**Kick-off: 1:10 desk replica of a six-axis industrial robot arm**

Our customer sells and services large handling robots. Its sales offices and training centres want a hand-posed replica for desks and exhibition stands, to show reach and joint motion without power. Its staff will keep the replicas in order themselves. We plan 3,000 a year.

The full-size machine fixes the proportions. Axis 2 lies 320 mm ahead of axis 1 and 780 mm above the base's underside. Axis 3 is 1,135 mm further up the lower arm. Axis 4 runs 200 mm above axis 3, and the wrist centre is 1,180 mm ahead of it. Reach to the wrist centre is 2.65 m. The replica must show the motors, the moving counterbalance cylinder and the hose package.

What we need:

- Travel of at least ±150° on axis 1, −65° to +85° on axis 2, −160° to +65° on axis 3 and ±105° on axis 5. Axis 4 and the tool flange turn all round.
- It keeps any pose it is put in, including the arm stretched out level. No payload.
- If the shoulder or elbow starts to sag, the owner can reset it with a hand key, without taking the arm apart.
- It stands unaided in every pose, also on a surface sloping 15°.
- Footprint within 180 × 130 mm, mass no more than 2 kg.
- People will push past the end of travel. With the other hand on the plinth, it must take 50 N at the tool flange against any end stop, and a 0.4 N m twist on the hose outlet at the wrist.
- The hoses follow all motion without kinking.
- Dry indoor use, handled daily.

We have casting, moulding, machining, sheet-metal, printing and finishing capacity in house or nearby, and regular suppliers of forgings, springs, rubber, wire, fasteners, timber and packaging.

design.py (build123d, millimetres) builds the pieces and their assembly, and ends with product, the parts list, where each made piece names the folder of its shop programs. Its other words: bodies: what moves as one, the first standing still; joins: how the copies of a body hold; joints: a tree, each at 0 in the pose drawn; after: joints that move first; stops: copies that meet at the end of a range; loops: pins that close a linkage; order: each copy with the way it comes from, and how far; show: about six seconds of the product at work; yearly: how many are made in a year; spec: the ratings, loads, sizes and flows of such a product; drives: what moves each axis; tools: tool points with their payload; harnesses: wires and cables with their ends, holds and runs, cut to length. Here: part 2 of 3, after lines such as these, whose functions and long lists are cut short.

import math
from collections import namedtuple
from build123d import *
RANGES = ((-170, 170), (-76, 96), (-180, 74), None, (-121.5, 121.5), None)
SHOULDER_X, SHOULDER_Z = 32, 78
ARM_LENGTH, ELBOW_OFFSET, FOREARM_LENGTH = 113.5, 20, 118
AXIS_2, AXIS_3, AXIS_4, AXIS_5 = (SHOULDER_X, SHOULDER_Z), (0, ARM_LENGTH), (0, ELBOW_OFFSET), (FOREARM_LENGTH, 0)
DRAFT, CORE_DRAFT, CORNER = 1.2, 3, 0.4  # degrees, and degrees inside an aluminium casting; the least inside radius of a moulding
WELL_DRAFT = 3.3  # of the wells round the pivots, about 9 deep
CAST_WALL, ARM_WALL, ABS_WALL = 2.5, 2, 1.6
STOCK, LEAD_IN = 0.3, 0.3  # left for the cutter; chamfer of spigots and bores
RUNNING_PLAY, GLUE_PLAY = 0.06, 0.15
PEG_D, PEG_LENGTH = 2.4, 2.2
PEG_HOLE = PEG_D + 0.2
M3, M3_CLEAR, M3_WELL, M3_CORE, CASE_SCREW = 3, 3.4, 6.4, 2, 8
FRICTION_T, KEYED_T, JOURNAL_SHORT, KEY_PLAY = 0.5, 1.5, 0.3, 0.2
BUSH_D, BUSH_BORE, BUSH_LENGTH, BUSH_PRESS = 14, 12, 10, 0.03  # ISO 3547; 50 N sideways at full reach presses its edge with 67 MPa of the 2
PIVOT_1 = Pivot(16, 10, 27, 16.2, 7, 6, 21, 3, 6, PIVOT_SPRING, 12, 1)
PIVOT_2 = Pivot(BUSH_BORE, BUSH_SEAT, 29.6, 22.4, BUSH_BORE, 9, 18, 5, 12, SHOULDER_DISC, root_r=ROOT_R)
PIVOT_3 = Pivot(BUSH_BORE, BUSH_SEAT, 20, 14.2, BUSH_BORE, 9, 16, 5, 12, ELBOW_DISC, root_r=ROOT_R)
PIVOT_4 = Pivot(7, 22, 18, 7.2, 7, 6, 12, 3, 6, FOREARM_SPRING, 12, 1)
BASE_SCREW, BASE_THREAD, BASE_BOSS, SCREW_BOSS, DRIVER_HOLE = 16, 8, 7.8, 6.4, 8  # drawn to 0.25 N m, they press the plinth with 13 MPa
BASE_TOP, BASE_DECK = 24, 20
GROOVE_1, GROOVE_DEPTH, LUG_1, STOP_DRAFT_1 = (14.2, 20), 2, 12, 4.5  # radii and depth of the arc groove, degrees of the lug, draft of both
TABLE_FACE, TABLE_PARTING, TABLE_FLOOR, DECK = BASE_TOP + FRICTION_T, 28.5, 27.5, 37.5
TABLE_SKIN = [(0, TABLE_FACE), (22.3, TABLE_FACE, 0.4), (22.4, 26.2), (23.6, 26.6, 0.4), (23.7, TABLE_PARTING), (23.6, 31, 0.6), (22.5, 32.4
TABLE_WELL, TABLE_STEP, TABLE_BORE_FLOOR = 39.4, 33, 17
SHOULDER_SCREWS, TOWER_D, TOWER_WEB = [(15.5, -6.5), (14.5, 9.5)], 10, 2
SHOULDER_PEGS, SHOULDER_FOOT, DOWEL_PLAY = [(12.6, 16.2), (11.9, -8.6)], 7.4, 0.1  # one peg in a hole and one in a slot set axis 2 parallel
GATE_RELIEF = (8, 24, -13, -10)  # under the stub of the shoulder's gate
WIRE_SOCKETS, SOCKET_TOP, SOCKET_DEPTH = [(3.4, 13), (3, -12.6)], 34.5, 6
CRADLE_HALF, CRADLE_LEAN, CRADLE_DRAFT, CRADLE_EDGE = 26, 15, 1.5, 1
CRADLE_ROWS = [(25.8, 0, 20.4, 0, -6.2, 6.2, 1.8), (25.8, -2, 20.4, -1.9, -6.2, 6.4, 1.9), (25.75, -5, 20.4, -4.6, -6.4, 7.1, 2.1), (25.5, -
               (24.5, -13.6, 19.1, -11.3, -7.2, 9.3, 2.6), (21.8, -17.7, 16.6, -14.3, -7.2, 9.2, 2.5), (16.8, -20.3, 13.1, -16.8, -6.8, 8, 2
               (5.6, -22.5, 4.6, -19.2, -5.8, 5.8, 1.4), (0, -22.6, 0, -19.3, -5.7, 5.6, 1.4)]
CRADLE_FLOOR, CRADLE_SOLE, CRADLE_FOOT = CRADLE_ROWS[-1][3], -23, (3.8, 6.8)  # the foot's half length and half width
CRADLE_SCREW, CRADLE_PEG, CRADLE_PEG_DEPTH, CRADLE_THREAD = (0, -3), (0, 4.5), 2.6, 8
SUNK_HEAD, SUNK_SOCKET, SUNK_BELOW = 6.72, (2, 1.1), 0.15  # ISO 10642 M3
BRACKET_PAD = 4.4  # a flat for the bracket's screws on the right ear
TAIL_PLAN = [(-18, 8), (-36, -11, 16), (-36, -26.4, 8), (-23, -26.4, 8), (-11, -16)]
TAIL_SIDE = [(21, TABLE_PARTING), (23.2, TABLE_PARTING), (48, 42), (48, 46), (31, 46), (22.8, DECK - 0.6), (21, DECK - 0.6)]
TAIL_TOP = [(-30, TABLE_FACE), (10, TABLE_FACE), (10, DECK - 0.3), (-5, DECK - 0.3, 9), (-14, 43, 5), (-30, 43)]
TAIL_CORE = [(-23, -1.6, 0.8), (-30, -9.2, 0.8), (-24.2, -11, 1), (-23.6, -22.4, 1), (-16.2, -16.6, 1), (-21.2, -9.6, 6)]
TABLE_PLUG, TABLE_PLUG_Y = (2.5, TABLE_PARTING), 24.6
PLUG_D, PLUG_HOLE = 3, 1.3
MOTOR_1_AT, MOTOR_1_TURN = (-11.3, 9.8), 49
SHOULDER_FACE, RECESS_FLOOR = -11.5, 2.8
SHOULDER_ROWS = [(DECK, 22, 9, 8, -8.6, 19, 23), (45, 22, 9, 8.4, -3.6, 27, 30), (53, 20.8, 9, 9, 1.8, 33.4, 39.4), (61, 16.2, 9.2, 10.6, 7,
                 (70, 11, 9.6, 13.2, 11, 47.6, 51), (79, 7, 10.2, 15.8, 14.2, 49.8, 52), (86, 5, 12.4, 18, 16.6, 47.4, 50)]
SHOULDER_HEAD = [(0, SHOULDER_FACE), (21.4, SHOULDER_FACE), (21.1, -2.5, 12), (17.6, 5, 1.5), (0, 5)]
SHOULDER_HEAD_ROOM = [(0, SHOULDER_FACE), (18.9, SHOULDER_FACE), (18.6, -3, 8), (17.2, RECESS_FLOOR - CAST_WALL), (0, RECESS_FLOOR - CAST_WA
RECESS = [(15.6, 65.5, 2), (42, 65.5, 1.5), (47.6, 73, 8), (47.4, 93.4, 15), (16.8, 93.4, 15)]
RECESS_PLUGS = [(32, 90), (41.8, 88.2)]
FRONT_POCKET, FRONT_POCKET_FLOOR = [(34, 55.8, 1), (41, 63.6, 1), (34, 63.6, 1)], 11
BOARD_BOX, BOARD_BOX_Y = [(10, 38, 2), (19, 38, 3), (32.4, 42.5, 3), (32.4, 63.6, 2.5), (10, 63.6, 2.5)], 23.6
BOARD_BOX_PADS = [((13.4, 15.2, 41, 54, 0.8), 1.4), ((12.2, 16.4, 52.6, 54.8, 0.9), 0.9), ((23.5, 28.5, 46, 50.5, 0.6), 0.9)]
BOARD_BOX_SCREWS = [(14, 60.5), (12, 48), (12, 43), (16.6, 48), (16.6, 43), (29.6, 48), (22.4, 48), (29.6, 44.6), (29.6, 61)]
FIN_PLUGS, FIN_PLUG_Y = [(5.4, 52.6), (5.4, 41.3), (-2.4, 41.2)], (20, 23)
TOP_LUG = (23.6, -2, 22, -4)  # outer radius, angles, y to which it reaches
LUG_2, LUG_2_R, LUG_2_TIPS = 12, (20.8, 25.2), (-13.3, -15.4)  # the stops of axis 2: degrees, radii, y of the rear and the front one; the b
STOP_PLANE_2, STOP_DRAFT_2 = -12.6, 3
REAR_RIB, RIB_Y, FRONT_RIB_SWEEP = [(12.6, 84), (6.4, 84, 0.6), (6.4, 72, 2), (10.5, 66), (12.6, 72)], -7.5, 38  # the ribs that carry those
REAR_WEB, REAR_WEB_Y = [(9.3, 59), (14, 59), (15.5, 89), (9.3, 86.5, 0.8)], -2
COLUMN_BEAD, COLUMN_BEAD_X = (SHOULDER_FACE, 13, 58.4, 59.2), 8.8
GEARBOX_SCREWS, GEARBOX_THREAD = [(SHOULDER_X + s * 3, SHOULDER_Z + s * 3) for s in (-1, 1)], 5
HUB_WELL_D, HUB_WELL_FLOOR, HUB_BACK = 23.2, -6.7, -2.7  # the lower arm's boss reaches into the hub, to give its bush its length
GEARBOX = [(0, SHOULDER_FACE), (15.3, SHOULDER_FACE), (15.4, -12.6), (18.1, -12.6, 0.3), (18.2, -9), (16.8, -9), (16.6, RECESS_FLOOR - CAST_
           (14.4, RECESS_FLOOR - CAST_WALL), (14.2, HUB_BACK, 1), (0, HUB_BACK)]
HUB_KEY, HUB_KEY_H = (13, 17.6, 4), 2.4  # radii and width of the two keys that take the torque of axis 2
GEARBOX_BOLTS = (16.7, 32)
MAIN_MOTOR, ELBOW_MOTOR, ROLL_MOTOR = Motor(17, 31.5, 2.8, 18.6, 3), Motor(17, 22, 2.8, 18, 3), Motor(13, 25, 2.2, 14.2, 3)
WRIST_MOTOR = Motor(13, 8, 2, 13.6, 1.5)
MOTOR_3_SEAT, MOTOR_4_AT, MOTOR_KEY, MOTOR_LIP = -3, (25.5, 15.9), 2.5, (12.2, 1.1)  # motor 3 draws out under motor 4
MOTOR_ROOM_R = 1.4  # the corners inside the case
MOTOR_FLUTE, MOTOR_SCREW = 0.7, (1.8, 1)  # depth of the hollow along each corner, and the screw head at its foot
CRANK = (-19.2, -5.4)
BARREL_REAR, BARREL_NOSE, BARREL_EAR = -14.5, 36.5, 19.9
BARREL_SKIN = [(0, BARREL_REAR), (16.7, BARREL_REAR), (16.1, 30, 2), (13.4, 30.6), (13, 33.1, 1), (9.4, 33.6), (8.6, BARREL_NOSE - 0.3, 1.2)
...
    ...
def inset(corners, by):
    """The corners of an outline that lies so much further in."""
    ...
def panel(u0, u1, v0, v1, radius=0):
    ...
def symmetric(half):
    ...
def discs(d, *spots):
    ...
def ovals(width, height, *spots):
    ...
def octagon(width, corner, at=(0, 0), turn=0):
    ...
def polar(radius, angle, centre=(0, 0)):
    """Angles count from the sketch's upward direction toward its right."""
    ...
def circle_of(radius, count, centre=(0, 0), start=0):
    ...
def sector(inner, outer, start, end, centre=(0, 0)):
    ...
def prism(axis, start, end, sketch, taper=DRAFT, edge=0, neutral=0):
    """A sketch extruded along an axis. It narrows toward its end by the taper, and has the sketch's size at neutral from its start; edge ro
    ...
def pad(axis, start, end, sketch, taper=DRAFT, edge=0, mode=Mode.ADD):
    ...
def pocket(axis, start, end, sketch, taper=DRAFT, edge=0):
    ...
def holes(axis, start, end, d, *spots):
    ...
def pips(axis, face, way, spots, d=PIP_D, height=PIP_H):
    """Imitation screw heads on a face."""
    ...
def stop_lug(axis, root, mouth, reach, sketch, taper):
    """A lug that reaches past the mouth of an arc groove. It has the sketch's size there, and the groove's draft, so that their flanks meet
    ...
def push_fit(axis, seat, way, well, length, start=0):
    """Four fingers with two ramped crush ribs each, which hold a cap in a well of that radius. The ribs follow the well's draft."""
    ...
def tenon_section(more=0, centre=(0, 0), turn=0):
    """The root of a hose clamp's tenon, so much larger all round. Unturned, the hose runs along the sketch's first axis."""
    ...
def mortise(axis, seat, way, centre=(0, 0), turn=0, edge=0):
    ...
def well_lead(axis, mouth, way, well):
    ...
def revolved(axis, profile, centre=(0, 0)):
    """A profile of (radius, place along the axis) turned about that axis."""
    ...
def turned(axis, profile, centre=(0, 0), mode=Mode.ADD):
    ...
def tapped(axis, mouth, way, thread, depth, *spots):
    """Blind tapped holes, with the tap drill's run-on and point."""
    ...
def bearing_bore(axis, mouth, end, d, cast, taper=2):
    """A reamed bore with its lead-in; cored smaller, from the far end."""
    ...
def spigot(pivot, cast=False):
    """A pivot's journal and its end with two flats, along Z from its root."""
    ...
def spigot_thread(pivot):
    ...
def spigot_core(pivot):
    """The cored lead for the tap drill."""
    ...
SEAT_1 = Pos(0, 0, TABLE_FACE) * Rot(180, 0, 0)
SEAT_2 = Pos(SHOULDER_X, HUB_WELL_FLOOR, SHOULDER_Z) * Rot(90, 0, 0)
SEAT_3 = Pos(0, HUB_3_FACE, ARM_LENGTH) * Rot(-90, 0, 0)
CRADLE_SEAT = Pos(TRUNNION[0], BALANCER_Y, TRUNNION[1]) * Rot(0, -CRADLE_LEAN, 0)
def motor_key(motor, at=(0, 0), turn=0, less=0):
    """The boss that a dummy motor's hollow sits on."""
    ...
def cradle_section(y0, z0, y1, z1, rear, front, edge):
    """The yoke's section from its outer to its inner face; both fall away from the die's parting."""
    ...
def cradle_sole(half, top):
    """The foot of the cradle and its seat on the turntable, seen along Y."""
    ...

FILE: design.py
def bracket_taps():
    """Where the bracket's screws go into the cradle."""
    spots = [(CRADLE_SEAT.inverse() * Pos(x, 0, z)).position for x, z in BRACKET_SCREWS]
    return [(spot.X, spot.Z) for spot in spots]


def bracket_flat(more=0):
    with BuildSketch() as sketch:
        SlotArc(Edge.make_line(*bracket_taps()), BRACKET_PAD + 2 * more)
    return sketch.sketch


def make_balancer_cradle(cast=False):
    length, width = CRADLE_FOOT
    rows = CRADLE_ROWS + [(-y0, z0, -y1, z1, *rest) for y0, z0, y1, z1, *rest in CRADLE_ROWS[-2::-1]]
    sections = [cradle_section(*row) for row in rows]
    with BuildPart() as foot:
        for side in (-1, 1):
            pad("x", 0, side * length, panel(-width, width, CRADLE_SOLE - 1, CRADLE_FLOOR - 1.5), CORE_DRAFT)
        pad("y", -CRADLE_HALF, CRADLE_HALF, cradle_sole(2 * length, 0), 0, mode=KEEP)
    with BuildPart() as part:
        loft(sections)
        for ear in (sections[0], sections[-1]):
            revolve(ear.split(Plane.YZ, Keep.BOTTOM), Axis.Y, 180)
        add(foot.part)
        pad("z", CRADLE_SOLE + 0.5, CRADLE_SOLE - PEG_LENGTH, discs(PEG_D, CRADLE_PEG), 0, 0.4)
        pad("y", 3 - CRADLE_HALF, -CRADLE_HALF, bracket_flat(), CORE_DRAFT)
        for side in (-1, 1):
            pocket("y", side * CRADLE_HALF, side * (CRADLE_HALF - PIN_HEAD_T), discs(PIN_HEAD_D + 1), 3)
        if not cast:
            head, rim = CRADLE_FLOOR - SUNK_BELOW, SUNK_HEAD / 2
            holes("y", -CRADLE_HALF, CRADLE_HALF, PIN_D)
            holes("y", -CRADLE_HALF, 8 - CRADLE_HALF, 2, *bracket_taps())
            turned("z", [(0, head + 1), (rim + 1, head + 1), (M3_CLEAR / 2, head - rim + M3_CLEAR / 2), (M3_CLEAR / 2, CRADLE_SOLE - 1), (0, CRADLE_SOLE - 1)], CRADLE_SCREW, CUT)
    return part.part


def tail_plan():
    return prism("z", TABLE_PARTING, TAIL_TOP[-1][1] + 1, outline(TAIL_PLAN), CORE_DRAFT)


def make_turntable(cast=False):
    with BuildPart() as core:
        pad("z", TAIL_TOP[-1][1], TABLE_PARTING, outline(TAIL_CORE), 2)
        turned("z", [(r, z + CAST_WALL + 0.3) for r, z in TAIL_SIDE], mode=KEEP)
    with BuildPart() as tail:
        add(tail_plan())
        turned("z", TAIL_SIDE, mode=KEEP)
        pad("x", -40, 0, outline(TAIL_TOP), 0, mode=KEEP)
        add(CRADLE_SEAT * prism("y", -CRADLE_HALF, CRADLE_HALF, cradle_sole(CRADLE_HALF, 0), 0), mode=CUT)
        add(core.part, mode=CUT)
    with BuildPart() as well:
        pad("z", DECK, TABLE_FLOOR, discs(TABLE_WELL), 2, 1)
        pad("z", DECK, TABLE_STEP, panel(-13, 30, -30, SHOULDER_FACE, 2), 2)
        pocket("z", TABLE_FLOOR, DECK, discs(TOWER_D + 0.6, *SHOULDER_SCREWS), 2)
        pocket("z", TABLE_FLOOR, DECK, discs(PEG_D + 3.2, *SHOULDER_PEGS), 2)
        pocket("z", TABLE_FLOOR, SOCKET_TOP, discs(SCREW_BOSS, *WIRE_SOCKETS), 2)
        pocket("z", TABLE_FLOOR, DECK, octagon(MAIN_MOTOR.width - 1, MAIN_MOTOR.corner, MOTOR_1_AT, MOTOR_1_TURN), 2)
    with BuildPart() as part:
        turned("z", TABLE_SKIN)
        add(tail.part)
        add(well.part, mode=CUT)
        pocket("z", DECK, DECK - STOCK, panel(*GATE_RELIEF))
        pad("z", DECK, DECK + MOTOR_KEY, motor_key(MAIN_MOTOR, MOTOR_1_AT, MOTOR_1_TURN, 0.05), 2)
        pocket("z", DECK + MOTOR_KEY, TABLE_FLOOR, motor_key(MAIN_MOTOR, MOTOR_1_AT, MOTOR_1_TURN, 1.6), 1.5, CORNER)
        pad("y", TABLE_PLUG_Y - 2.6, TABLE_PLUG_Y, discs(PLUG_D + 0.4, TABLE_PLUG), 3)
        pocket("y", TABLE_PLUG_Y, TABLE_PLUG_Y - 0.7, discs(PLUG_HOLE, TABLE_PLUG), 5)
        stop_lug("z", TABLE_FACE, BASE_TOP, GROOVE_DEPTH - 0.5, sector(GROOVE_1[0] + 0.3, GROOVE_1[1] - 0.3, 270 - LUG_1 / 2, 270 + LUG_1 / 2), STOP_DRAFT_1)
        add(SEAT_1 * spigot(PIVOT_1, cast))
        pocket("z", DECK, TABLE_BORE_FLOOR, discs(PIVOT_1.d - 4.2), 1.5, 1)
        pocket("z", TABLE_FACE, DECK - TOWER_WEB, discs(M3_WELL + 0.4, *SHOULDER_SCREWS))
        pocket("z", DECK - TOWER_WEB, DECK, discs(M3_CLEAR + 0.2, *SHOULDER_SCREWS))
        pad("z", DECK, DECK + PEG_LENGTH, discs(PEG_D, *SHOULDER_PEGS), edge=0.5)
        pocket("z", SOCKET_TOP, SOCKET_TOP - SOCKET_DEPTH, discs(BUNDLE_HOLE + 0.2, *WIRE_SOCKETS), 2)
        if cast:
            add(SEAT_1 * spigot_core(PIVOT_1), mode=CUT)
        else:
            add(SEAT_1 * spigot_thread(PIVOT_1), mode=CUT)
            add(CRADLE_SEAT * prism("z", CRADLE_FLOOR, CRADLE_SOLE - CRADLE_THREAD, discs(M3, CRADLE_SCREW), 0), mode=CUT)
            r, floor = (PEG_D + DOWEL_PLAY) / 2, CRADLE_SOLE - CRADLE_PEG_DEPTH
            add(CRADLE_SEAT * revolved("z", [(0, CRADLE_FLOOR), (r, CRADLE_FLOOR), (r, floor), (0, floor - 0.6 * r)], CRADLE_PEG), mode=CUT)
    return part.part


def shoulder_column(wall=0):
    """The column under the shoulder with the fin along its rear edge; with wall, the room in it."""
    sections = []
    for z, y, rear, throat, fin, nose, front in SHOULDER_ROWS:
        inner = SHOULDER_FACE - 1
        if wall:
            corners = [(rear + wall - 0.4, inner), (front - 1.4 * wall, inner), (nose - 1.4 * wall, y - 1.1 * wall, 1), (max(throat, rear + 0.5) + wall, y - 1.1 * wall, 1)]
        else:
            corners = [(rear, inner), (front, inner), (nose, y, 2.5), (fin, y, 0.6), (fin + 0.2, y - 2, 0.4), (throat, y - 2.4 - 0.12 * (throat - fin), min(0.5 * (throat - fin), 5))]
        sections.append((across("z", z) * outline(corners)).face())
    with BuildPart() as feature:
        loft(sections)
    return feature.part


def hub_keys(play=0):
    inner, outer, width = HUB_KEY
    seat, half = RECESS_FLOOR - CAST_WALL, width / 2 + play
    return [prism("y", seat, seat - HUB_KEY_H - 3 * play, panel(SHOULDER_X + s * inner, SHOULDER_X + s * outer, SHOULDER_Z - half, SHOULDER_Z + half), 3) for s in (-1, 1)]


def make_shoulder(cast=False):
    low, high = RANGES[1][0] + DAMPER_ANGLES[0], RANGES[1][1] + DAMPER_ANGLES[1]
    root, tip = LUG_2_R[0] - 0.8, LUG_2_R[1] + 0.6
    front_rib = [polar(r, high + a, AXIS_2) for r, a in ((root, -FRONT_RIB_SWEEP), (tip, -1), (tip, LUG_2 + 1), (root, 2 * LUG_2))]
    with BuildPart() as room:
        add(shoulder_column(CAST_WALL))
        pad("y", SHOULDER_FACE - 1, 30, panel(0, 60, DECK + CAST_WALL - 0.5, 80), mode=KEEP)
        turned("y", SHOULDER_HEAD_ROOM, AXIS_2)
        pad("y", SHOULDER_FACE, BOARD_BOX_Y - CAST_WALL, outline([(x, z, 2) for x, z, _ in inset(BOARD_BOX, CAST_WALL + 0.1)]), edge=CORNER)
        pocket("y", 30, RECESS_FLOOR - CAST_WALL, outline(inset(RECESS, -CAST_WALL)))
        pocket("y", 30, FRONT_POCKET_FLOOR - 2, outline(inset(FRONT_POCKET, -2.2)))
        pocket("y", 30, SHOULDER_FACE - 1, panel(5, 18.8, DECK - 2, DECK + SHOULDER_FOOT, 1.5), 0.8)
    with BuildPart() as part:
        add(shoulder_column())
        pocket("y", SHOULDER_FACE, SHOULDER_FACE - 5, panel(-20, 60, 30, 100), 0)
        turned("y", SHOULDER_HEAD, AXIS_2)
        pad("y", SHOULDER_FACE, BOARD_BOX_Y, outline(BOARD_BOX), 0.8, 0.8)
        pad("y", SHOULDER_FACE, TOP_LUG[3], sector(20, *TOP_LUG[:3], AXIS_2), 3)
        for rib in (REAR_RIB, front_rib):
            pad("y", SHOULDER_FACE, RIB_Y, outline(rib), 2)
        pad("y", SHOULDER_FACE, REAR_WEB_Y, outline(REAR_WEB), 1)
        pad("x", COLUMN_BEAD_X + 2, COLUMN_BEAD_X, panel(*COLUMN_BEAD), 0)
        pocket("y", 24, RECESS_FLOOR, outline(RECESS), edge=CORNER)
        pocket("y", 24, FRONT_POCKET_FLOOR, outline(FRONT_POCKET))
        pad("y", RECESS_FLOOR, RECESS_FLOOR + 2.6, discs(PLUG_D, *RECESS_PLUGS), 3, 0.4)
        for shape, height in BOARD_BOX_PADS:
            pad("y", BOARD_BOX_Y, BOARD_BOX_Y + height, panel(*shape), 5)
        pips("y", BOARD_BOX_Y, 1, BOARD_BOX_SCREWS)
        pad("y", *FIN_PLUG_Y, discs(PLUG_D, *FIN_PLUGS), 3)
        pocket("y", FIN_PLUG_Y[1], FIN_PLUG_Y[1] - 0.8, discs(PLUG_HOLE, *FIN_PLUGS), 5)
        add(room.part, mode=CUT)
        add(hub_keys())
        for start, y in zip((low - LUG_2, high), LUG_2_TIPS):
            stop_lug("y", SHOULDER_FACE, STOP_PLANE_2, STOP_PLANE_2 - y, sector(*LUG_2_R, start, start + LUG_2, AXIS_2), STOP_DRAFT_2)
        pad("y", RECESS_FLOOR, RECESS_FLOOR + 1.5, motor_key(MAIN_MOTOR, AXIS_2), 2)
        pocket("y", RECESS_FLOOR - CAST_WALL, RECESS_FLOOR + 1.5, discs(M3_CLEAR + 0.2, *GEARBOX_SCREWS))
        pocket("z", DECK, DECK + PEG_LENGTH + 0.4, discs(PEG_D + DOWEL_PLAY, SHOULDER_PEGS[0]))
        pocket("z", DECK, DECK + PEG_LENGTH + 0.4, ovals(PEG_D + DOWEL_PLAY, PEG_D + 0.7, SHOULDER_PEGS[1]))
        if not cast:
            holes("z", DECK, DECK + SHOULDER_FOOT + 0.4, M3, *SHOULDER_SCREWS)
    return part.part


def make_shoulder_hub(cast=False):
    seat = RECESS_FLOOR - CAST_WALL
    with BuildPart() as part:
        turned("y", GEARBOX, AXIS_2)
        pips("y", GEARBOX[2][1], -1, circle_of(*GEARBOX_BOLTS, AXIS_2))
        pocket("y", SHOULDER_FACE, HUB_WELL_FLOOR, discs(HUB_WELL_D, AXIS_2), WELL_DRAFT, 2 * CORNER)
        pad("y", HUB_BACK, seat, discs(SCREW_BOSS, *GEARBOX_SCREWS), WELL_DRAFT)
        add(hub_keys(KEY_PLAY / 2), mode=CUT)
        add(SEAT_2 * spigot(PIVOT_2, cast))
        if cast:
            add(SEAT_2 * spigot_core(PIVOT_2), mode=CUT)
        else:
            add(SEAT_2 * spigot_thread(PIVOT_2), mode=CUT)
            tapped("y", seat, -1, M3, GEARBOX_THREAD, *GEARBOX_SCREWS)
    return part.part


def motor_room(motor):
    with BuildSketch() as sketch:
        add(motor_key(motor, less=-GLUE_PLAY))
        fillet(sketch.vertices(), MOTOR_ROOM_R)
    return sketch.sketch


def dummy_motor(motor, glands=False):
    """A fluted motor case along Z, open at its flange."""
    half, top = motor.width / 2, motor.length
    flute = (motor.width - motor.corner) / math.sqrt(2) - MOTOR_FLUTE - top * math.tan(math.radians(0.7))
    with BuildPart() as part:
        pad("z", 0, top, octagon(motor.width, motor.corner * 0.6), 0.7, 0.5)
        pocket("z", top, 0, discs(2 * motor.corner, *circle_of(flute + motor.corner, 4, start=45)), 0.7)
        pad("z", 0, motor.flange_h, octagon(motor.flange, motor.corner * 0.6))
        pips("z", motor.flange_h, 1, circle_of(flute + 0.9, 4, start=45), *MOTOR_SCREW)
        pocket("z", 0, top - ABS_WALL, motor_room(motor), 0.7, ABS_WALL / 2)
        if glands:
            for y in (-3.6, -1.8, 0, 1.8, 3.6):
                pad("x", half - 0.5, half + 0.25, panel(y - 0.55, y + 0.55, motor.flange_h - 1, top - 7), 8)
            spots = [(y, top - 3) for y in (-2.1, 2.1)]
            pad("x", half - 0.6, half + 1.8, discs(3.1, *spots), 1)
            pocket("x", half + 1.8, half + 0.4, discs(1.1, *spots), 1)
        else:
            pocket("z", top, top - 0.3, panel(-half / 2, half / 2, -half / 2, half / 2, 0.6), 10)
    return part.part


def make_main_dummy_motor():
    return dummy_motor(MAIN_MOTOR, glands=True)


def make_elbow_dummy_motor():
    """Also the cap over the screw of axis 3."""
    with BuildPart() as part:
        add(dummy_motor(ELBOW_MOTOR))
        push_fit("z", 0, -1, ELBOW_WELL, ELBOW_FINGERS)
    return part.part


def make_roll_dummy_motor():
    with BuildPart() as part:
        pad("z", 0, -MOTOR_LIP[1], octagon(MOTOR_LIP[0], ROLL_MOTOR.corner))
        pocket("z", 0, -MOTOR_LIP[1], motor_room(ROLL_MOTOR), 0)
        add(dummy_motor(ROLL_MOTOR))
    return part.part


def make_wrist_dummy_motor():
    with BuildPart() as part:
        pad("z", 0, WRIST_MOTOR.length, octagon(WRIST_MOTOR.width, WRIST_MOTOR.corner), edge=0.5)
        pad("z", 0, WRIST_MOTOR.flange_h, octagon(WRIST_MOTOR.flange, WRIST_MOTOR.corner))
        pad("z", 0, -MOTOR_KEY, discs(TILT_CORE_D - 2 * GLUE_PLAY), edge=0.3)
        pocket("z", -MOTOR_KEY, WRIST_MOTOR.length - ABS_WALL, discs(WRIST_MOTOR.width - 2 * ABS_WALL), edge=CORNER)
    return part.part


# ---- Balancer

def lemon(radius, ear, flat):
    """The barrel's section: a circle with a flat ear at each side."""
    lean = math.atan2(flat, ear) + math.acos(radius / math.hypot(ear, flat))
    u, v = radius * math.cos(lean), radius * math.sin(lean)
    with BuildSketch() as sketch:
        with BuildLine():
            for s in (1, -1):
                Polyline((s * u, -s * v), (s * ear, -s * flat), (s * ear, s * flat), (s * u, s * v))
                ThreePointArc((s * u, s * v), (0, s * radius), (-s * u, s * v))
        make_face()
    return sketch.sketch

def barrel_ears(less=0):
    """The flats for the trunnions, which fade into the barrel toward its nose."""
    rows = [(BARREL_REAR, BARREL_EAR, 5.6, 12.4), (5, BARREL_EAR - less * 0.15, 4.6, 11.4), (16, 15.2, 3, 9)]
    with BuildPart() as feature:
        loft([(across("x", x) * outline([(s * (y - less), s * z) for s in (1, -1) for y, z in ((11, less - root), (ear, less / 2 - flat), (ear, flat - less / 2), (11, root - less))])).face()
              for x, ear, flat, root in rows], ruled=True)
    return feature.part


def make_balancer_barrel(cast=False):
    with BuildPart() as part:
        turned("x", BARREL_SKIN)
        add(barrel_ears())
        for side in (-1, 1):
            pad("y", 0, side * 1.2, outline(LIFTING_EYE), 5)
            pad("y", 0, side * 4, outline(BARREL_PAD), 3)
            pad("y", side * 16, side * BARREL_PLUG[1], discs(2, BARREL_PLUG[0]), 3, 0.3)
        turned("x", BARREL_ROOM, mode=CUT)
        add(barrel_ears(3), mode=CUT)
        pocket("x", 26, BARREL_NOSE, discs(ROD_D + 0.6), 0.55)
        if not cast:
            holes("y", -BARREL_EAR, BARREL_EAR, PIN_D + 0.1)
    return part.part


def make_balancer_cap():
    face = BARREL_REAR - CAP_T
    with BuildPart() as part:
        pad("x", BARREL_REAR, face, lemon(CAP_R, BARREL_EAR + 0.1, 6), 2, 0.5)
        turned("x", [(c[0], face + c[1], *c[2:]) for c in CAP_DOME])
        pips("x", face, -1, CAP_SCREWS, height=0.9)
        pips("x", face - 0.9, -1, circle_of(7.4, 4))
        pad("x", BARREL_REAR, BARREL_REAR + 2, discs(2 * (BARREL_ROOM[1][0] - GLUE_PLAY)), 3)
        pocket("x", BARREL_REAR + 2, face + 2, discs(2 * (BARREL_ROOM[1][0] - ABS_WALL)), 3)
        pocket("x", face + 2, face, discs(11), 30)
    return part.part


def make_balancer_rod(cast=False):
    with BuildPart() as part:
        turned("x", [(0, -ROD_LENGTH), (ROD_D / 2, -ROD_LENGTH + 0.2, 0.8), (ROD_D / 2, -6), (1.9, -4.6), (1.9, -2), (0, -2)])
        for side in (-1, 1):
            pad("y", 0, side * ROD_EYE_T / 2, discs(ROD_EYE_D), 3, 0.3)
        if not cast:
            holes("y", -ROD_EYE_T, ROD_EYE_T, PIN_D + 0.1)
    return part.part


def make_balancer_pin():
    """Knurled and tight under its head, whose bevel takes a puller; the rest is the journal."""
    tight, free = (PIN_D + PIN_PRESS) / 2, (PIN_D - PIN_EASE) / 2
    with BuildPart() as part:
        turned("z", [(0, PIN_HEAD_T), (PIN_HEAD_D / 2, PIN_HEAD_T), (PIN_HEAD_D / 2, PIN_BEVEL), (PIN_HEAD_D / 2 - PIN_BEVEL, 0), (tight, 0), (tight, -PIN_SEAT_L),
                     (free, -PIN_SEAT_L - LEAD_IN), (free, LEAD_IN - PIN_LENGTH), (free - LEAD_IN, -PIN_LENGTH), (0, -PIN_LENGTH)])
    return part.part


BRACKET_FOLD = Pos(BRACKET_KNEE[0], BRACKET_SEAT, BRACKET_KNEE[1]) * Rot(0, BRACKET_SKEW, 0)


def bracket_plate():
    """The flat part of the bracket, up to where its first bend begins."""
    root = -BRACKET_BEND * math.tan(math.radians(BRACKET_LEGS[0][0] / 2))
    spots = [(BRACKET_FOLD * Pos(x, 0, root)).position for x in BRACKET_STRIP[0][::-1]]
    return outline([(spot.X, spot.Z) for spot in spots] + BRACKET_PLATE)


def bracket_strip():
    """The bent part of the bracket, about its knee."""
    corner, heading, cuts = (0, 0), 0, []
    inside, outside = [(0, -BRACKET_BEND)], [(-BRACKET_T, -BRACKET_BEND)]
    for angle, leg in BRACKET_LEGS + [(0, 0)]:
        half = math.radians(angle / 2)
        inside.append((*corner, BRACKET_BEND if angle else 0))
        outside.append((*polar(BRACKET_T / math.cos(half), heading + angle / 2 - 90, corner), BRACKET_BEND + BRACKET_T if angle else 0))
        for side, turn in ((-1, heading), (1, heading + angle)):
            cuts.append(Pos(0, *polar(side * BRACKET_BEND * math.tan(half), turn, corner)) * Rot(-turn, 0, 0))
        heading += angle
        corner = polar(leg, heading, corner)
    sections = [(cut * panel(rear, front, -2 * BRACKET_T, BRACKET_T)).face() for cut, (rear, front) in zip(cuts, BRACKET_STRIP)]
    with BuildPart() as feature:
        loft(sections, ruled=True)
        pad("x", -20, 20, outline(inside + outside[::-1]), 0, mode=KEEP)
    return feature.part


def make_balancer_bracket():
    face = BRACKET_SEAT
    with BuildPart() as part:
        pad("y", face, face - BRACKET_T, bracket_plate(), 0)
        add(BRACKET_FOLD * bracket_strip())
        holes("y", face, face - BRACKET_T, BRACKET_SCREW_HOLE, *BRACKET_SCREWS)
        pocket("y", face, face - BRACKET_T, tenon_section(MORTISE_PLAY, FRAME_CLAMP, -FRAME_CLAMP_DIP), 0)
        holes("y", face, face - BRACKET_T, BRACKET_HOLE, *BRACKET_HOLES)
    return part.part


def make_clamp_block():
    """Cemented on the end of the first clamp's tenon, it traps the bracket against the clamp's foot."""
    with BuildPart() as part:
        with BuildSketch():
            RectangleRounded(*CLAMP_BLOCK)
        extrude(amount=CLAMP_BLOCK_T)
        pocket("z", 0, CLAMP_BLOCK_T, tenon_section(MORTISE_PLAY - BRACKET_T * math.tan(math.radians(TENON_DRAFT)), turn=-FRAME_CLAMP_DIP), 0)
    return part.part


# ---- Lower arm

def arm_face(z, outer):
    """The y of the arm's inner or outer face at a height."""
    a, b = next((a, b) for a, b in zip(ARM_ROWS, ARM_ROWS[1:]) if z <= b[0])
    return a[2 + outer] + (b[2 + outer] - a[2 + outer]) * (z - a[0]) / (b[0] - a[0])


def plug_top(z):
    return round(arm_face(z, 0) + 0.2, 1)


def arm_half(outer, wall=0):
    """The arm's skin to one side of its seam; with wall, the room in it."""
    way, (wide, deep, middle) = (-1 if outer else 1), ARM_CHAMFERS[outer]
    sections = []
    for z, half, *faces in ARM_ROWS:
        y, x = faces[outer] - way * wall, half - 0.4 * wall
        flat, back = x - wide, ARM_SEAM - way * 15
        right = [(flat / 3, y), (2 * flat / 3, y), (flat, y - way * 0.08 * deep), *[(flat + k * wide, y - way * k * deep) for k in (0.5, 1, 1.5)]]
        crown = [(middle - u, v) for u, v in right[::-1]] + [(middle + u, v) for u, v in [(0, y), *right]]
        with BuildSketch(across("z", z)) as section:
            with BuildLine():
                add(Edge.make_spline([Vector(p) for p in crown], parameters=[k / 50 for k in range(len(crown))]))
                Polyline(crown[-1], (crown[-1][0], back), (crown[0][0], back), crown[0])
            make_face()
        sections.append(section.sketch.face())
    with BuildPart() as feature:
        loft(sections)
        pad("y", ARM_SEAM, ARM_SEAM + way * 15, outline(inset(ARM_OUTLINE, wall)), 1.5, mode=KEEP)
        if not outer:
            extrude((across("y", ARM_SEAM) * Pos(wall, 0) * outline(ARM_RELIEF)).faces(), 15, dir=Vector(polar(1, RELIEF_LEAN)), mode=CUT)
    return feature.part


def arm_room(outer):
    """The hollow between the two hubs, with a rib across the outer half and a spine along the inner."""
    root = ARM_SEAM + (-15 if outer else 15)
    room = ARM_ROOM if outer else INNER_ROOM
    rib = (-20, 20, ARM_RIBS[1] - ARM_RIB / 2, ARM_RIBS[1] + ARM_RIB / 2) if outer else (*SPINE, *[z for _, z in ARM_SCREWS])
    with BuildPart() as feature:
        add(arm_half(outer, ARM_WALL))
        pad("y", ARM_SEAM, root, outline(room), CORE_DRAFT, mode=KEEP)
        pocket("y", ARM_SEAM, root, panel(*rib), -CORE_DRAFT)
    return feature.part


def buffer_notch():
    length, end_r, floor_r = BUFFER_NOTCH
    return prism("y", ARM_SEAM, ARM_SEAM + PEG_HOLE, panel(ARM_FRONT - length, ARM_FRONT + 2, ARM_BUFFER[1] - PEG_HOLE / 2, ARM_BUFFER[1] + PEG_HOLE / 2, end_r), edge=floor_r)


def cable_notches():
    width, depth = CABLE_NOTCH
    return [prism("y", ARM_SEAM, ARM_SEAM - depth, panel(-width / 2, width / 2, z0, z1), 3) for z0, z1 in ((10, 15.8), (ARM_LENGTH - 18, ARM_LENGTH - 8))]


def side_slots():
    low, high, depth = SIDE_SLOT
    return [prism("y", ARM_SEAM, ARM_SEAM - depth, panel(x, math.copysign(ARM_HUB_R, x), low, high), 5) for x in SIDE_SLOT_X]


def recess_bolts(radius, centre=(0, 0), first=0):
    return [polar(radius, group + step, centre) for group in range(first, 360, 45) for step in (-11, 0, 11)]


def damper():
    (inner, outer), (near, far) = DAMPER_R, DAMPER_BLOCK
    block = inset([(*polar(r, a), 0.6) for r, a in ((inner, near), (outer, near), (outer, far), (inner, far))], (DAMPER_ROOT - STOP_PLANE_2) * math.tan(math.radians(STOP_DRAFT_2)))
    with BuildPart() as feature:
        pad("y", ARM_SEAM + ARM_WALL, DAMPER_ROOT, symmetric(DAMPER_SEAT))
        loft([(across("y", y) * symmetric(half)).face() for y, half in zip((DAMPER_ROOT, DAMPER_Y), DAMPER_ROOF)], ruled=True)
        pad("y", DAMPER_ROOT, DAMPER_Y, symmetric(DAMPER_POST), STOP_DRAFT_2)
        pad("y", DAMPER_ROOT, DAMPER_NECK_Y, sector(inner + 0.8, outer - 0.8, -near - 3, near + 3), STOP_DRAFT_2)
        for side in (-1, 1):
            pad("y", DAMPER_ROOT, DAMPER_BLOCK_Y, outline([(side * x, z, r) for x, z, r in block]), STOP_DRAFT_2)
    return feature.part


def make_inner_arm_half(cast=False):
    mouth = HUB_WELL_FLOOR - FRICTION_T
    web = mouth - PIVOT_2.length
    floor = web + 1.5
    well = CAP_WELL - (floor - CAP_SEAT) * math.tan(math.radians(WELL_DRAFT))
    ear = outline([(-12, 8), (CRANK[0] - EAR_D / 2, CRANK[1] + 2.6, 4), (CRANK[0] - EAR_D / 2, CRANK[1] - 3.4, 4), (-7, -12.6)])
    with BuildPart() as slot:
        add(prism("x", CRANK[0] - EAR_D, 0, panel(EARS[1][0], EARS[0][1], -20, 20), CORE_DRAFT, neutral=EAR_D))
        pad("y", ARM_SEAM, HUB_2_FACE, sector(HUB_2_D / 2 + 0.4, 30, 218, 290), 0, mode=KEEP)
    with BuildPart() as room:
        add(arm_room(0))
        with Locations(Rot(0, DAMPER_LEAN, 0)):
            pad("y", DAMPER_ROOT - 2 * ARM_WALL, DAMPER_NECK_Y - 1.4, symmetric(DAMPER_CORE), CORE_DRAFT)
        pocket("y", HUB_2_FACE, ARM_SEAM, ovals(OVAL[0] + 4.6, OVAL[1] + 4.6, *ARM_SCREWS), CORE_DRAFT)
        pocket("y", HUB_2_FACE, ARM_SEAM, discs(7, *ARM_PEGS), CORE_DRAFT)
    with BuildPart() as part:
        add(arm_half(0))
        pad("y", ARM_SEAM, HUB_2_FACE, discs(HUB_2_D + 0.6))
        pad("y", HUB_2_FACE, mouth, discs(BUSH_BOSS_D), WELL_DRAFT, 1)
        pad("y", ARM_SEAM, HUB_3_FACE, discs(2 * ARM_TOP_R - 0.4, AXIS_3), 1.5)
        pad("y", EARS[0][0], EARS[1][1], ear, 0)
        add(slot.part, mode=CUT)
        add(Rot(0, DAMPER_LEAN, 0) * damper())
        pad("y", -20, arm_face(ARM_MARK[2], 0) + 0.3, panel(*ARM_MARK), 2)
        pad("y", ARM_SEAM + 1, ELBOW_FACE, discs(ARM_BOSS_D, ARM_BOSS), 2, 0.4)
        pocket("y", ELBOW_FACE, ELBOW_FACE - 0.8, discs(ARM_BOSS_D / 2, ARM_BOSS), 5)
        for x, z in ARM_STUDS:
            pad("y", ARM_SEAM, arm_face(z, 0) + 1, discs(2.6, (x, z)), 0, 0.3)
        pad("x", ARM_FRONT - 2, ARM_FRONT + BUFFER_SEAT, panel(ARM_SEAM, ARM_BUFFER[0] + 3, ARM_BUFFER[1] - 3.4, ARM_BUFFER[1] + 3.4), 0)
        add(room.part, mode=CUT)
        turned("y", [(0, ARM_SEAM), (RECESS_2_D / 2 + 0.15, ARM_SEAM), (RECESS_2_D / 2 - 0.05, CAP_SEAT), (CAP_WELL, CAP_SEAT), (well, floor, 0.6), (9.4, floor, 0.6), (9.2, web), (0, web)], mode=CUT)
        well_lead("y", CAP_SEAT, 1, CAP_WELL)
        pocket("y", ARM_SEAM, RECESS_FLOOR_Y, discs(RECESS_3_D, AXIS_3), 2)
        pips("y", RECESS_FLOOR_Y, -1, recess_bolts(RECESS_BOLT_R[1], AXIS_3))
        for x, z in ARM_SCREWS:
            pocket("y", plug_top(z) + 1, plug_top(z) - OVAL_T, ovals(OVAL[0] + 2 * GLUE_PLAY, OVAL[1] + 2 * GLUE_PLAY, (x, z)))
            pocket("y", ARM_SCREW_SEAT, plug_top(z) - OVAL_T, discs(M3_WELL - 0.4, (x, z)), -CORE_DRAFT)
        holes("y", ARM_SCREW_SEAT, ARM_SEAM, M3_CLEAR, *ARM_SCREWS)
        pocket("y", ARM_SEAM, ARM_SEAM + PEG_LENGTH + 0.3, discs(PEG_HOLE, *ARM_PEGS))
        add(buffer_notch(), mode=CUT)
        stop_lug("y", HUB_3_FACE, ELBOW_FACE, LUG_3_REACH, sector(GROOVE_3[0] + 0.3, GROOVE_3[1] - 0.4, 180 - LUG_3 / 2, 180 + LUG_3 / 2, AXIS_3), STOP_DRAFT_3)
        add(SEAT_3 * spigot(PIVOT_3, cast))
        bearing_bore("y", mouth, web, BUSH_D, cast, CORE_DRAFT)
        if cast:
            add(SEAT_3 * spigot_core(PIVOT_3), mode=CUT)
        else:
            add(SEAT_3 * spigot_thread(PIVOT_3), mode=CUT)
            holes("y", EARS[0][0], EARS[1][1], PIN_D, CRANK)
    return part.part


def make_outer_arm_half(cast=False):
    with BuildPart() as room:
        add(arm_room(1))
        pocket("y", ARM_SEAM, -42, discs(SCREW_BOSS - 0.2, *ARM_SCREWS), -CORE_DRAFT)
        pocket("y", ARM_SEAM, -42, discs(3.6, *ARM_PEGS), -CORE_DRAFT)
        for spot, seat in ARM_CLAMPS:
            pocket("y", seat, seat + MORTISE_DEPTH + 1.5, tenon_section(ARM_WALL, spot, 90), TENON_DRAFT)
    with BuildPart() as part:
        add(arm_half(1))
        for (x, z), seat in ARM_CLAMPS:
            pad("y", seat + 2, seat, panel(x - 5.2, x + 5.2, z - 2.8, z + 2.8), 5)
        pad("y", ARM_SEAM, arm_face(ARM_PLUG[1], 1) - 1, discs(PLUG_D, ARM_PLUG), 0, 0.3)
        for x, z in ARM_SLOTS:
            pocket("y", arm_face(z, 1) - 1, arm_face(z, 1) + 0.6, ovals(2.8, 6.4, (x, z)), 0)
        pocket("y", arm_face(ARM_DIMPLE[1], 1) - 1, arm_face(ARM_DIMPLE[1], 1) + 0.6, discs(PLUG_D, ARM_DIMPLE), 0)
        add(room.part, mode=CUT)
        for d, centre in ((RECESS_2_D, (0, 0)), (RECESS_3_D, AXIS_3)):
            turned("y", [(0, ARM_SEAM), (d / 2, ARM_SEAM), (d / 2 + 0.5, -42), (0, -42)], centre, CUT)
        for z in ARM_RIBS:
            pocket("y", ARM_SEAM, ARM_SEAM - CABLE_GRIP[1], panel(-CABLE_GRIP[0] / 2, CABLE_GRIP[0] / 2, z - ARM_RIB, z + ARM_RIB))
        add(cable_notches() + side_slots(), mode=CUT)
        pad("y", ARM_SEAM, ARM_SEAM + PEG_LENGTH, discs(PEG_D, *ARM_PEGS), edge=0.3)
        for spot, seat in ARM_CLAMPS:
            add(mortise("y", seat, 1, spot, 90, 0.5), mode=CUT)
        if cast:
            pocket("y", ARM_SEAM, ARM_SEAM - 7, discs(M3_CORE + 0.1, *ARM_SCREWS))
        else:
            tapped("y", ARM_SEAM, -1, M3, 7, *ARM_SCREWS)
    return part.part


def make_recess_cap():
    with BuildPart() as part:
        pad("y", CAP_SEAT, CAP_SEAT - RECESS_CAP_T, discs(RECESS_CAP_D), 2)
        pips("y", CAP_SEAT - RECESS_CAP_T, -1, recess_bolts(RECESS_BOLT_R[0], first=45))
        pocket("y", CAP_SEAT - RECESS_CAP_T, CAP_SEAT, panel(*CAP_NOTCH), 3)
        pocket("y", CAP_SEAT - RECESS_CAP_T, CAP_SEAT, panel(-6, 6, -RECESS_CAP_D, -CAP_FLAT), 2)
        push_fit("y", CAP_SEAT, 1, CAP_WELL, CAP_FINGERS, 45)
    return part.part


def make_oval_plug():
    with BuildPart() as part:
        pad("z", -OVAL_T, 0, ovals(*OVAL), edge=0.3)
    return part.part


def make_buffer():
    with BuildPart() as part:
        pad("z", 0, 2.2, panel(*BUFFER), 4, 0.4)
        pocket("z", 2.2, 1.5, discs(2), 10)
        pad("z", 0, -PEG_LENGTH, discs(PEG_D), edge=0.3)
    return part.part


def make_hose_clamp():
    """The hose runs along X; the foot stands on z = 0."""
    centre, bore, (width, depth) = (0, CLAMP_RISE), CLAMP_BORE / 2, CLAMP_GROOVE
    with BuildPart() as grooves:
        for span in CLAMP_GROOVES:
            pad("z", CLAMP_RISE + CLAMP_D / 2, CLAMP_RISE, panel(-width / 2, width / 2, *span))
        holes("x", -width, width, CLAMP_D - 2 * depth, centre)
    with BuildPart() as part:
        for side in (-1, 1):
            pad("x", 0, side * CLAMP_T / 2, discs(CLAMP_D, centre), 2, 0.5)
            pad("x", 0, side * TENON_T / 2, panel(-CLAMP_FOOT / 2, CLAMP_FOOT / 2, 0, 3), 0)
            pad("x", 0, side * 1.1, sector(6, CLAMP_D / 2 + 0.7, 62, 88, centre), 3)
        add(grooves.part, mode=CUT)
        turned("x", [(0, -2), (bore + 0.5, -2), (bore + 0.05, -1.2), (bore, 0), (bore + 0.05, 1.2), (bore + 0.5, 2), (0, 2)], centre, CUT)
        pad("z", 0, -TENON_L, tenon_section(), TENON_DRAFT, LEAD_IN)
    return part.part


# ---- Elbow

def make_elbow_housing(cast=False):
    low, high = RANGES[2]
    web = ELBOW_FACE + PIVOT_3.length
    with BuildPart() as case:
        pad("x", CASE_REAR, MOTOR_4_SEAT, outline(GEAR_CASE), 0)
        pad("z", 0, 40, outline([(CASE_REAR, -20), (CASE_FRONT - 2.5, -20), (CASE_FRONT, 0), (CASE_FRONT - 0.8, 36), (CASE_REAR, 36)]), 0, mode=KEEP)
        pad("y", 0, 33.4, panel(CASE_FRONT - 4, MOTOR_4_SEAT + 1, 7.4, 24.2), 1, 0.8)
        pocket("x", MOTOR_4_SEAT, 0, panel(0, 40, 0, 40), 0)
    with BuildPart() as room:
        turned("x", ELBOW_ROOM, AXIS_4)
        pocket("y", -13, 13, outline(ELBOW_FLOOR), 0)
        pad("x", CASE_REAR, CASE_FRONT - 4, outline(inset(GEAR_CASE, 2.2)), 2)
        pad("x", CASE_REAR, MOTOR_4_SEAT - CAST_WALL, panel(8, 30.6, 10.8, 21.2, 1.5), 2.5)
        pocket("x", MOTOR_4_SEAT, CASE_REAR, discs(5.8, *COVER_PEGS))
    with BuildPart() as part:
        turned("x", ELBOW_TUBE, AXIS_4)
        add(case.part)
        pad("y", 0, ELBOW_FACE, discs(GEARBOX_3_D), 1)
        for radius, start, end in ELBOW_LUGS:
            pad("y", 0, ELBOW_FACE + 1, sector(13, radius, start, end), 1.5)
        pocket("y", ELBOW_FACE, ELBOW_FACE + 1.8, discs(1.9, *[s for s in circle_of(GEARBOX_3_D / 2 - 0.2, 28) if s[1] < 12 and not (s[0] > 0 and abs(s[1]) < 5)]), 3)
        for side in (-1, 1):
            pad("y", 0, side * TOP_PAD[3], panel(TOP_PAD[0] - 2, TOP_PAD[1], 24, TOP_PAD_Z, 0.8), 1, 0.5)
            pad("y", 0, side * SIDE_PAD_Y, panel(*SIDE_PAD))
            for x, _ in TOP_PAD_SCREWS[::2]:
                pad("y", 0, side * (TOP_PAD[3] + 0.9), panel(x - 1.5, x + 1.5, 26, TOP_PAD_Z + 0.6, 0.8), 1, 0.5)
        pips("y", SIDE_PAD_Y, 1, [(x, z) for x in (SIDE_PAD[0] + 1.6, SIDE_PAD[1] - 1.6) for z in (SIDE_PAD[2] + 1.6, SIDE_PAD[3] - 1.6)])
        pocket("x", MOTOR_4_SEAT, MOTOR_4_SEAT - MOTOR_LIP[1] - 0.1, octagon(MOTOR_LIP[0] + 2 * GLUE_PLAY, ROLL_MOTOR.corner, MOTOR_4_AT))
        add(room.part, mode=CUT)
        pocket("y", 14, MOTOR_3_SEAT, octagon(ELBOW_MOTOR.flange + 1.5, ELBOW_MOTOR.corner * 0.6), 0.8)
        pocket("y", MOTOR_3_SEAT, web, discs(2 * ELBOW_WELL), WELL_DRAFT, CORNER)
        well_lead("y", MOTOR_3_SEAT, -1, ELBOW_WELL)
        for start, end in ((180 - high - LUG_3 / 2, 180 - low + LUG_3 / 2), (LUG_3, 180 - high - LUG_3)):
            pocket("y", ELBOW_FACE, GROOVE_3_FLOOR, sector(*GROOVE_3, start, end), STOP_DRAFT_3)
        pocket("x", CASE_REAR, CASE_REAR + PEG_LENGTH + 0.4, discs(PEG_HOLE + 0.05, *COVER_PEGS))
        pocket("y", -SIDE_PAD_Y, PEG_LENGTH + 0.2 - SIDE_PAD_Y, discs(PEG_HOLE + 0.05, *RING_PEGS))
        pocket("y", 0, -PEG_LENGTH - 0.4, discs(PEG_HOLE + 0.05, *ELBOW_BRACKET_PEGS))
        bearing_bore("y", ELBOW_FACE, web, BUSH_D, cast, CORE_DRAFT)
        with Locations((0, 0, ELBOW_OFFSET)):
            bearing_bore("x", NOSE_X, NOSE_X - PIVOT_4.length, PIVOT_4.d, cast)
    return part.part


def make_rear_cover(cast=False):
    with BuildPart() as room:
        pad("x", CASE_REAR, COVER_FACE + 1.8, outline(inset(GEAR_CASE, 2.2)), 2, 0.6)
        turned("x", COVER_BOSS_ROOM, AXIS_4)
        pad("x", CASE_REAR, COVER_END + 2.6, panel(COVER_SPOUT[0] + 1.6, COVER_SPOUT[1] - 1.6, COVER_SPOUT[2] + 1.6, COVER_SPOUT[3], 1))
    with BuildPart() as part:
        pad("x", CASE_REAR, COVER_FACE, outline(GEAR_CASE), 3, 1.6)
        pocket("x", COVER_FACE, CASE_REAR - 1.6, discs(2.8, *COVER_NOTCHES), 3)
        pips("x", CASE_REAR - 1.6, -1, [c[:2] for c in inset(COVER_NOTCHES, 0.8)], height=0.9)
        turned("x", COVER_BOSS, AXIS_4)
        pad("x", COVER_FACE + 1, COVER_END + 0.8, panel(*COVER_SPOUT), 2, 0.8)
        pocket("x", COVER_END, COVER_END + BOSS_NOTCH_L, discs(BOSS_NOTCH_D, polar(*BOSS_NOTCH, AXIS_4)), 2)
        pips("x", COVER_FACE, -1, [(30, 22.5)], 2, 0.8)
        pad("x", CASE_REAR, CASE_REAR - 2.4, discs(6.4, COVER_CLIP), 3, 0.4)
        pocket("x", CASE_REAR - 2.4, CASE_REAR, discs(3.2, COVER_CLIP), 2)
        add(room.part, mode=CUT)
        pocket("x", COVER_END + 2, COVER_SOCKET[0], discs(COVER_HOLE, AXIS_4), 2)
        pocket("x", *COVER_SOCKET, discs(BUNDLE_HOLE + 0.4, AXIS_4))
        pad("x", COVER_FACE + 1, CASE_REAR + PEG_LENGTH, discs(PEG_D + 0.1, *COVER_PEGS), 0.6, 0.3)
        if not cast:
            holes("y", COVER_SPOUT[1], COVER_SPOUT[1] - 3, BUNDLE_HOLE, SPOUT_ENTRY)
    return part.part


def make_hose_ring():
    with BuildPart() as part:
        pad("y", -SIDE_PAD_Y, -SIDE_PAD_Y - RING_T, discs(RING_D, RING_AT), 2, 0.8)
        pad("y", -SIDE_PAD_Y, -SIDE_PAD_Y - RING_TAB_T, outline(RING_TAB), 2)
        pad("y", -SIDE_PAD_Y, -SIDE_PAD_Y - 2.8, sector(7, RING_D / 2 + 0.7, 50, 75, RING_AT), 3)
        pips("y", -SIDE_PAD_Y - RING_TAB_T, -1, RING_PEGS)
        pocket("y", -SIDE_PAD_Y - RING_T, -SIDE_PAD_Y, discs(HOSE_D + 0.2, RING_AT), 2)
        pocket("y", -SIDE_PAD_Y - RING_TAB_T, -SIDE_PAD_Y, discs(BUNDLE_HOLE, RING_EYE), 2)
        pad("y", -SIDE_PAD_Y, PEG_LENGTH - SIDE_PAD_Y, discs(PEG_D, *RING_PEGS), edge=0.3)
    return part.part


def make_elbow_bracket(cast=False):
    (x0, x1, z0, z1, _), top = ELBOW_BRACKET_PARTS[1]
    with BuildPart() as part:
        pad("y", 0, ABS_WALL, outline(ELBOW_BRACKET), 0)
        for shape, height in ELBOW_BRACKET_PARTS:
            pad("y", ABS_WALL, height, panel(*shape), 0.7)
        pad("y", ABS_WALL, WIRE_BOSS_Y, discs(WIRE_BOSS_D, WIRE_BOSS), 3, 2)
        pips("y", top, 1, [(x, z) for x in (x0 + 2, x1 - 2.6) for z in (z0 + 2, z1 - 2)])
        pocket("y", 0, top - ABS_WALL, panel(x0 + ABS_WALL, x1 - 1, z0 + ABS_WALL, z1 - 3.2, 0.8))
        pocket("y", 0, WIRE_BOSS_Y - ABS_WALL, discs(WIRE_BOSS_D - 3.6, WIRE_BOSS), 3, 1)
        pad("y", 0, -PEG_LENGTH, discs(PEG_D, *ELBOW_BRACKET_PEGS), edge=0.3)
        if not cast:
            holes("x", x1 + 1, x1 - 2, BUNDLE_HOLE, FRONT_ENTRY)
            holes("x", x0, x0 + 3, BUNDLE_HOLE, REAR_ENTRY)
    return part.part

# ---- Forearm and wrist

TUBE_CLAMP_SEAT = Pos(*TUBE_CLAMP, 0) * Rot(0, 0, TUBE_CLAMP_TURN) * Rot(-90, 0, 0)


def fork_gap(stock):
    mouth, root = FORK_GAP - stock / 3, FORK_GAP - 3 * stock
    side = [(THROAT + stock, root, THROAT_R), *([(148, mouth)] if stock else [(FORK_MOUTH, mouth), polar(20, 90 - FORK_FLARE, (FORK_MOUTH, mouth))])]
    return prism("z", -20, 20, outline([(x, -y, *r) for x, y, *r in side] + side[::-1]), 0)


def throat_flats():
    y0, y1, z0, z1 = THROAT_FLAT
    return [prism("x", *THROAT_FLAT_X, panel(y0, y1, side * z0, side * z1)) for side in (-1, 1)]


def make_forearm(cast=False):
    with BuildPart() as rooms:
        for side, cheek in ((-1, GEAR_CHEEK), (1, PLAIN_CHEEK)):
            pad("y", side * FORK_HALF, side * ARM_WALL / 2, outline(inset(cheek, 1.5)), 2 * DRAFT, 2 * CORNER)
            pocket("y", 0, side * (FORK_GAP + ARM_WALL), panel(THROAT - ARM_WALL, 140, -20, 20))
            pocket("y", side * FORK_GAP, side * FORK_HALF, discs(5.8, *CHEEK_PEGS))
            pocket("y", side * FORK_GAP, side * FORK_HALF, discs(7.6 if side < 0 else 10.4, AXIS_5))
        for side in (-1, 1):
            pocket("y", 0, -FORK_GAP - ARM_WALL, panel(THROAT_FLAT_X[1] - 6, THROAT, side * (THROAT_FLAT[2] - ARM_WALL), side * THROAT_FLAT[3]), 2 * DRAFT)
        pocket("y", FORK_GAP, FORK_HALF, panel(WRIST_STOP[0] - 3.4, FOREARM_LENGTH, -3.4, 3.4, 3), CORE_DRAFT)
    with BuildPart() as fork:
        loft([(across("y", y) * outline(corners)).face() for y, corners in ((-FORK_HALF, GEAR_CHEEK), (0, inset(GEAR_CHEEK, -0.3)), (FORK_HALF, PLAIN_CHEEK))], ruled=True)
    with BuildPart() as part:
        turned("x", FOREARM_TUBE)
        add(fork.part)
        for side in (-1, 1):
            pad("y", 0, side * HATCH_Y, panel(*HATCH), 2, 0.3)
            pocket("y", side * HATCH_Y, side * (HATCH_Y - 0.3), panel(HATCH[0] + 1.1, HATCH[1] - 1.1, HATCH[2] + 1.1, HATCH[3] - 1.1, HATCH[4] - 1.1), 10)
        pips("y", 0.3 - HATCH_Y, -1, [(HATCH[1] - 2.4, -1.2), (HATCH[1] - 2.4, 1.2), (HATCH[0] + 2.2, 0)], 1, 0.4)
        pips("y", HATCH_Y - 0.3, 1, [(HATCH[0] + 2.6, -1.4), (HATCH[0] + 2.6, 1.4)], 1, 0.4)
        pips("y", HATCH_Y, 1, PORT_SCREWS, 0.9, 0.4)
        for y, z in (polar(FLUTE_R, angle) for angle in WRIST_FLUTES):
            pocket("y", math.copysign(12, y), y, panel(*FLUTE_X, z - FLUTE_W / 2, z + FLUTE_W / 2, 0.5))
        pocket("y", -9, -7.7, panel(*SMALL_HATCH), 10)
        pips("y", -7.7, -1, [(SMALL_HATCH[0] + 2.4, 0), (SMALL_HATCH[1] - 2.4, 0)], 1, 0.4)
        pad("y", 0, 14, panel(*TUBE_CLAMP_PAD), 1.5)
        add(TUBE_CLAMP_SEAT * prism("z", 0, 6, panel(-4, 6, -6, 6), 0), mode=CUT)
        add([fork_gap(STOCK if cast else 0), *throat_flats()], mode=CUT)
        turned("x", FOREARM_ROOM, mode=CUT)
        pocket("y", HATCH_Y, 4, panel(*HOSE_PORT))
        add(rooms.part, mode=CUT)
        for side in (-1, 1):
            pocket("y", side * FORK_HALF, side * (FORK_HALF - PEG_LENGTH - 0.4), discs(PEG_HOLE + 0.05, *CHEEK_PEGS))
        if not cast:
            tapped("x", FOREARM_ROOT, 1, SHAFT_HEAD_D, SHAFT_THREAD, (0, 0))
            add(TUBE_CLAMP_SEAT * mortise("z", 0, -1), mode=CUT)
            holes("y", FORK_HALF, FORK_GAP, WRIST_STOP_HOLE, WRIST_STOP)
            for side in (-1, 1):
                turned("z", [(r, side * z) for r, z in ((0, FORK_HALF), (PLUG_HOLE / 2, FORK_HALF), (PLUG_HOLE / 2, OIL_PLUG_FLOOR), (0, OIL_PLUG_FLOOR - 0.3 * PLUG_HOLE))], OIL_PLUG, CUT)
            holes("y", -FORK_HALF, -FORK_GAP, WRIST_PIN_D, AXIS_5)
            with Locations((FOREARM_LENGTH, 0, 0)):
                bearing_bore("y", FORK_HALF, FORK_GAP, WRIST_PIN_SEAT[0], cast)
    return part.part


def make_forearm_shaft():
    (flange_d, flange_t), (relief_d, relief_l) = SHAFT_FLANGE, SHAFT_RELIEF
    head, tip = SHAFT_HEAD_D / 2, -flange_t - SHAFT_HEAD_L
    with BuildPart() as part:
        add(spigot(PIVOT_4))
        turned("z", [(0, 0), (flange_d / 2, 0), (flange_d / 2, -flange_t), (relief_d / 2, -flange_t), (relief_d / 2, -flange_t - relief_l), (head, -flange_t - relief_l),
                     (head, tip + SHAFT_CHAMFER), (head - SHAFT_CHAMFER, tip), (0, tip)])
        add(spigot_thread(PIVOT_4), mode=CUT)
    return part.part


def cheek_cover(way, cheek, top, crown, screws):
    """A domed cover on a cheek of the fork, with imitation screws sunk round its rim."""
    face = way * FORK_HALF
    with BuildPart() as part:
        loft([(across("y", y) * outline(corners)).face() for y, corners in ((face, cheek), (face + way * 1.2, inset(cheek, 0.05)), (face + way * 2.2, inset(cheek, 1)), (top, crown))], ruled=True)
        loft([(across("y", y) * outline(corners)).face() for y, corners in ((face, inset(cheek, 3.2)), (top - way * 1.8, inset(crown, 1)))], mode=CUT)
        pocket("y", top, face + way * 1.5, discs(2.1, *screws), 2)
        pips("y", face + way * 1.5, way, screws, 1.1)
        pad("y", top - way * 1.2, face - way * PEG_LENGTH, discs(PEG_D + 0.05, *CHEEK_PEGS), 0.6, 0.3)
    return part.part


def make_right_wrist_cover():
    with BuildPart() as part:
        add(cheek_cover(-1, GEAR_CHEEK, GEAR_COVER_Y, GEAR_COVER_TOP, GEAR_COVER_SCREWS))
        for x, d, depth in GEAR_COVER_DISHES:
            pocket("y", GEAR_COVER_Y, GEAR_COVER_Y + depth, discs(d, (x, 0)), 35)
        pocket("y", GEAR_COVER_Y, GEAR_COVER_Y + 0.3, panel(*GEAR_COVER_STEP), 35)
        x, _, depth = GEAR_COVER_DISHES[1]
        pips("y", GEAR_COVER_Y + depth, -1, [(x - 2, 0), (x, 0), (x + 2, 0)], 1, depth)
    return part.part


def make_left_wrist_cover():
    with BuildPart() as part:
        add(cheek_cover(1, PLAIN_CHEEK, PLAIN_COVER_Y, inset(PLAIN_CHEEK, 3.2), PLAIN_COVER_SCREWS))
        pad("y", PLAIN_COVER_Y, CLAMP_PLATE_Y, panel(*CLAMP_PLATE), 5)
        pips("y", CLAMP_PLATE_Y, 1, CLAMP_PLATE_SCREWS, 1, 0.4)
        pad("y", PLAIN_COVER_Y - 1, FORK_HALF + 0.1, tenon_section(1.1, COVER_CLAMP, COVER_CLAMP_TURN), 2)
        add(mortise("y", CLAMP_PLATE_Y, -1, COVER_CLAMP, COVER_CLAMP_TURN), mode=CUT)
    return part.part
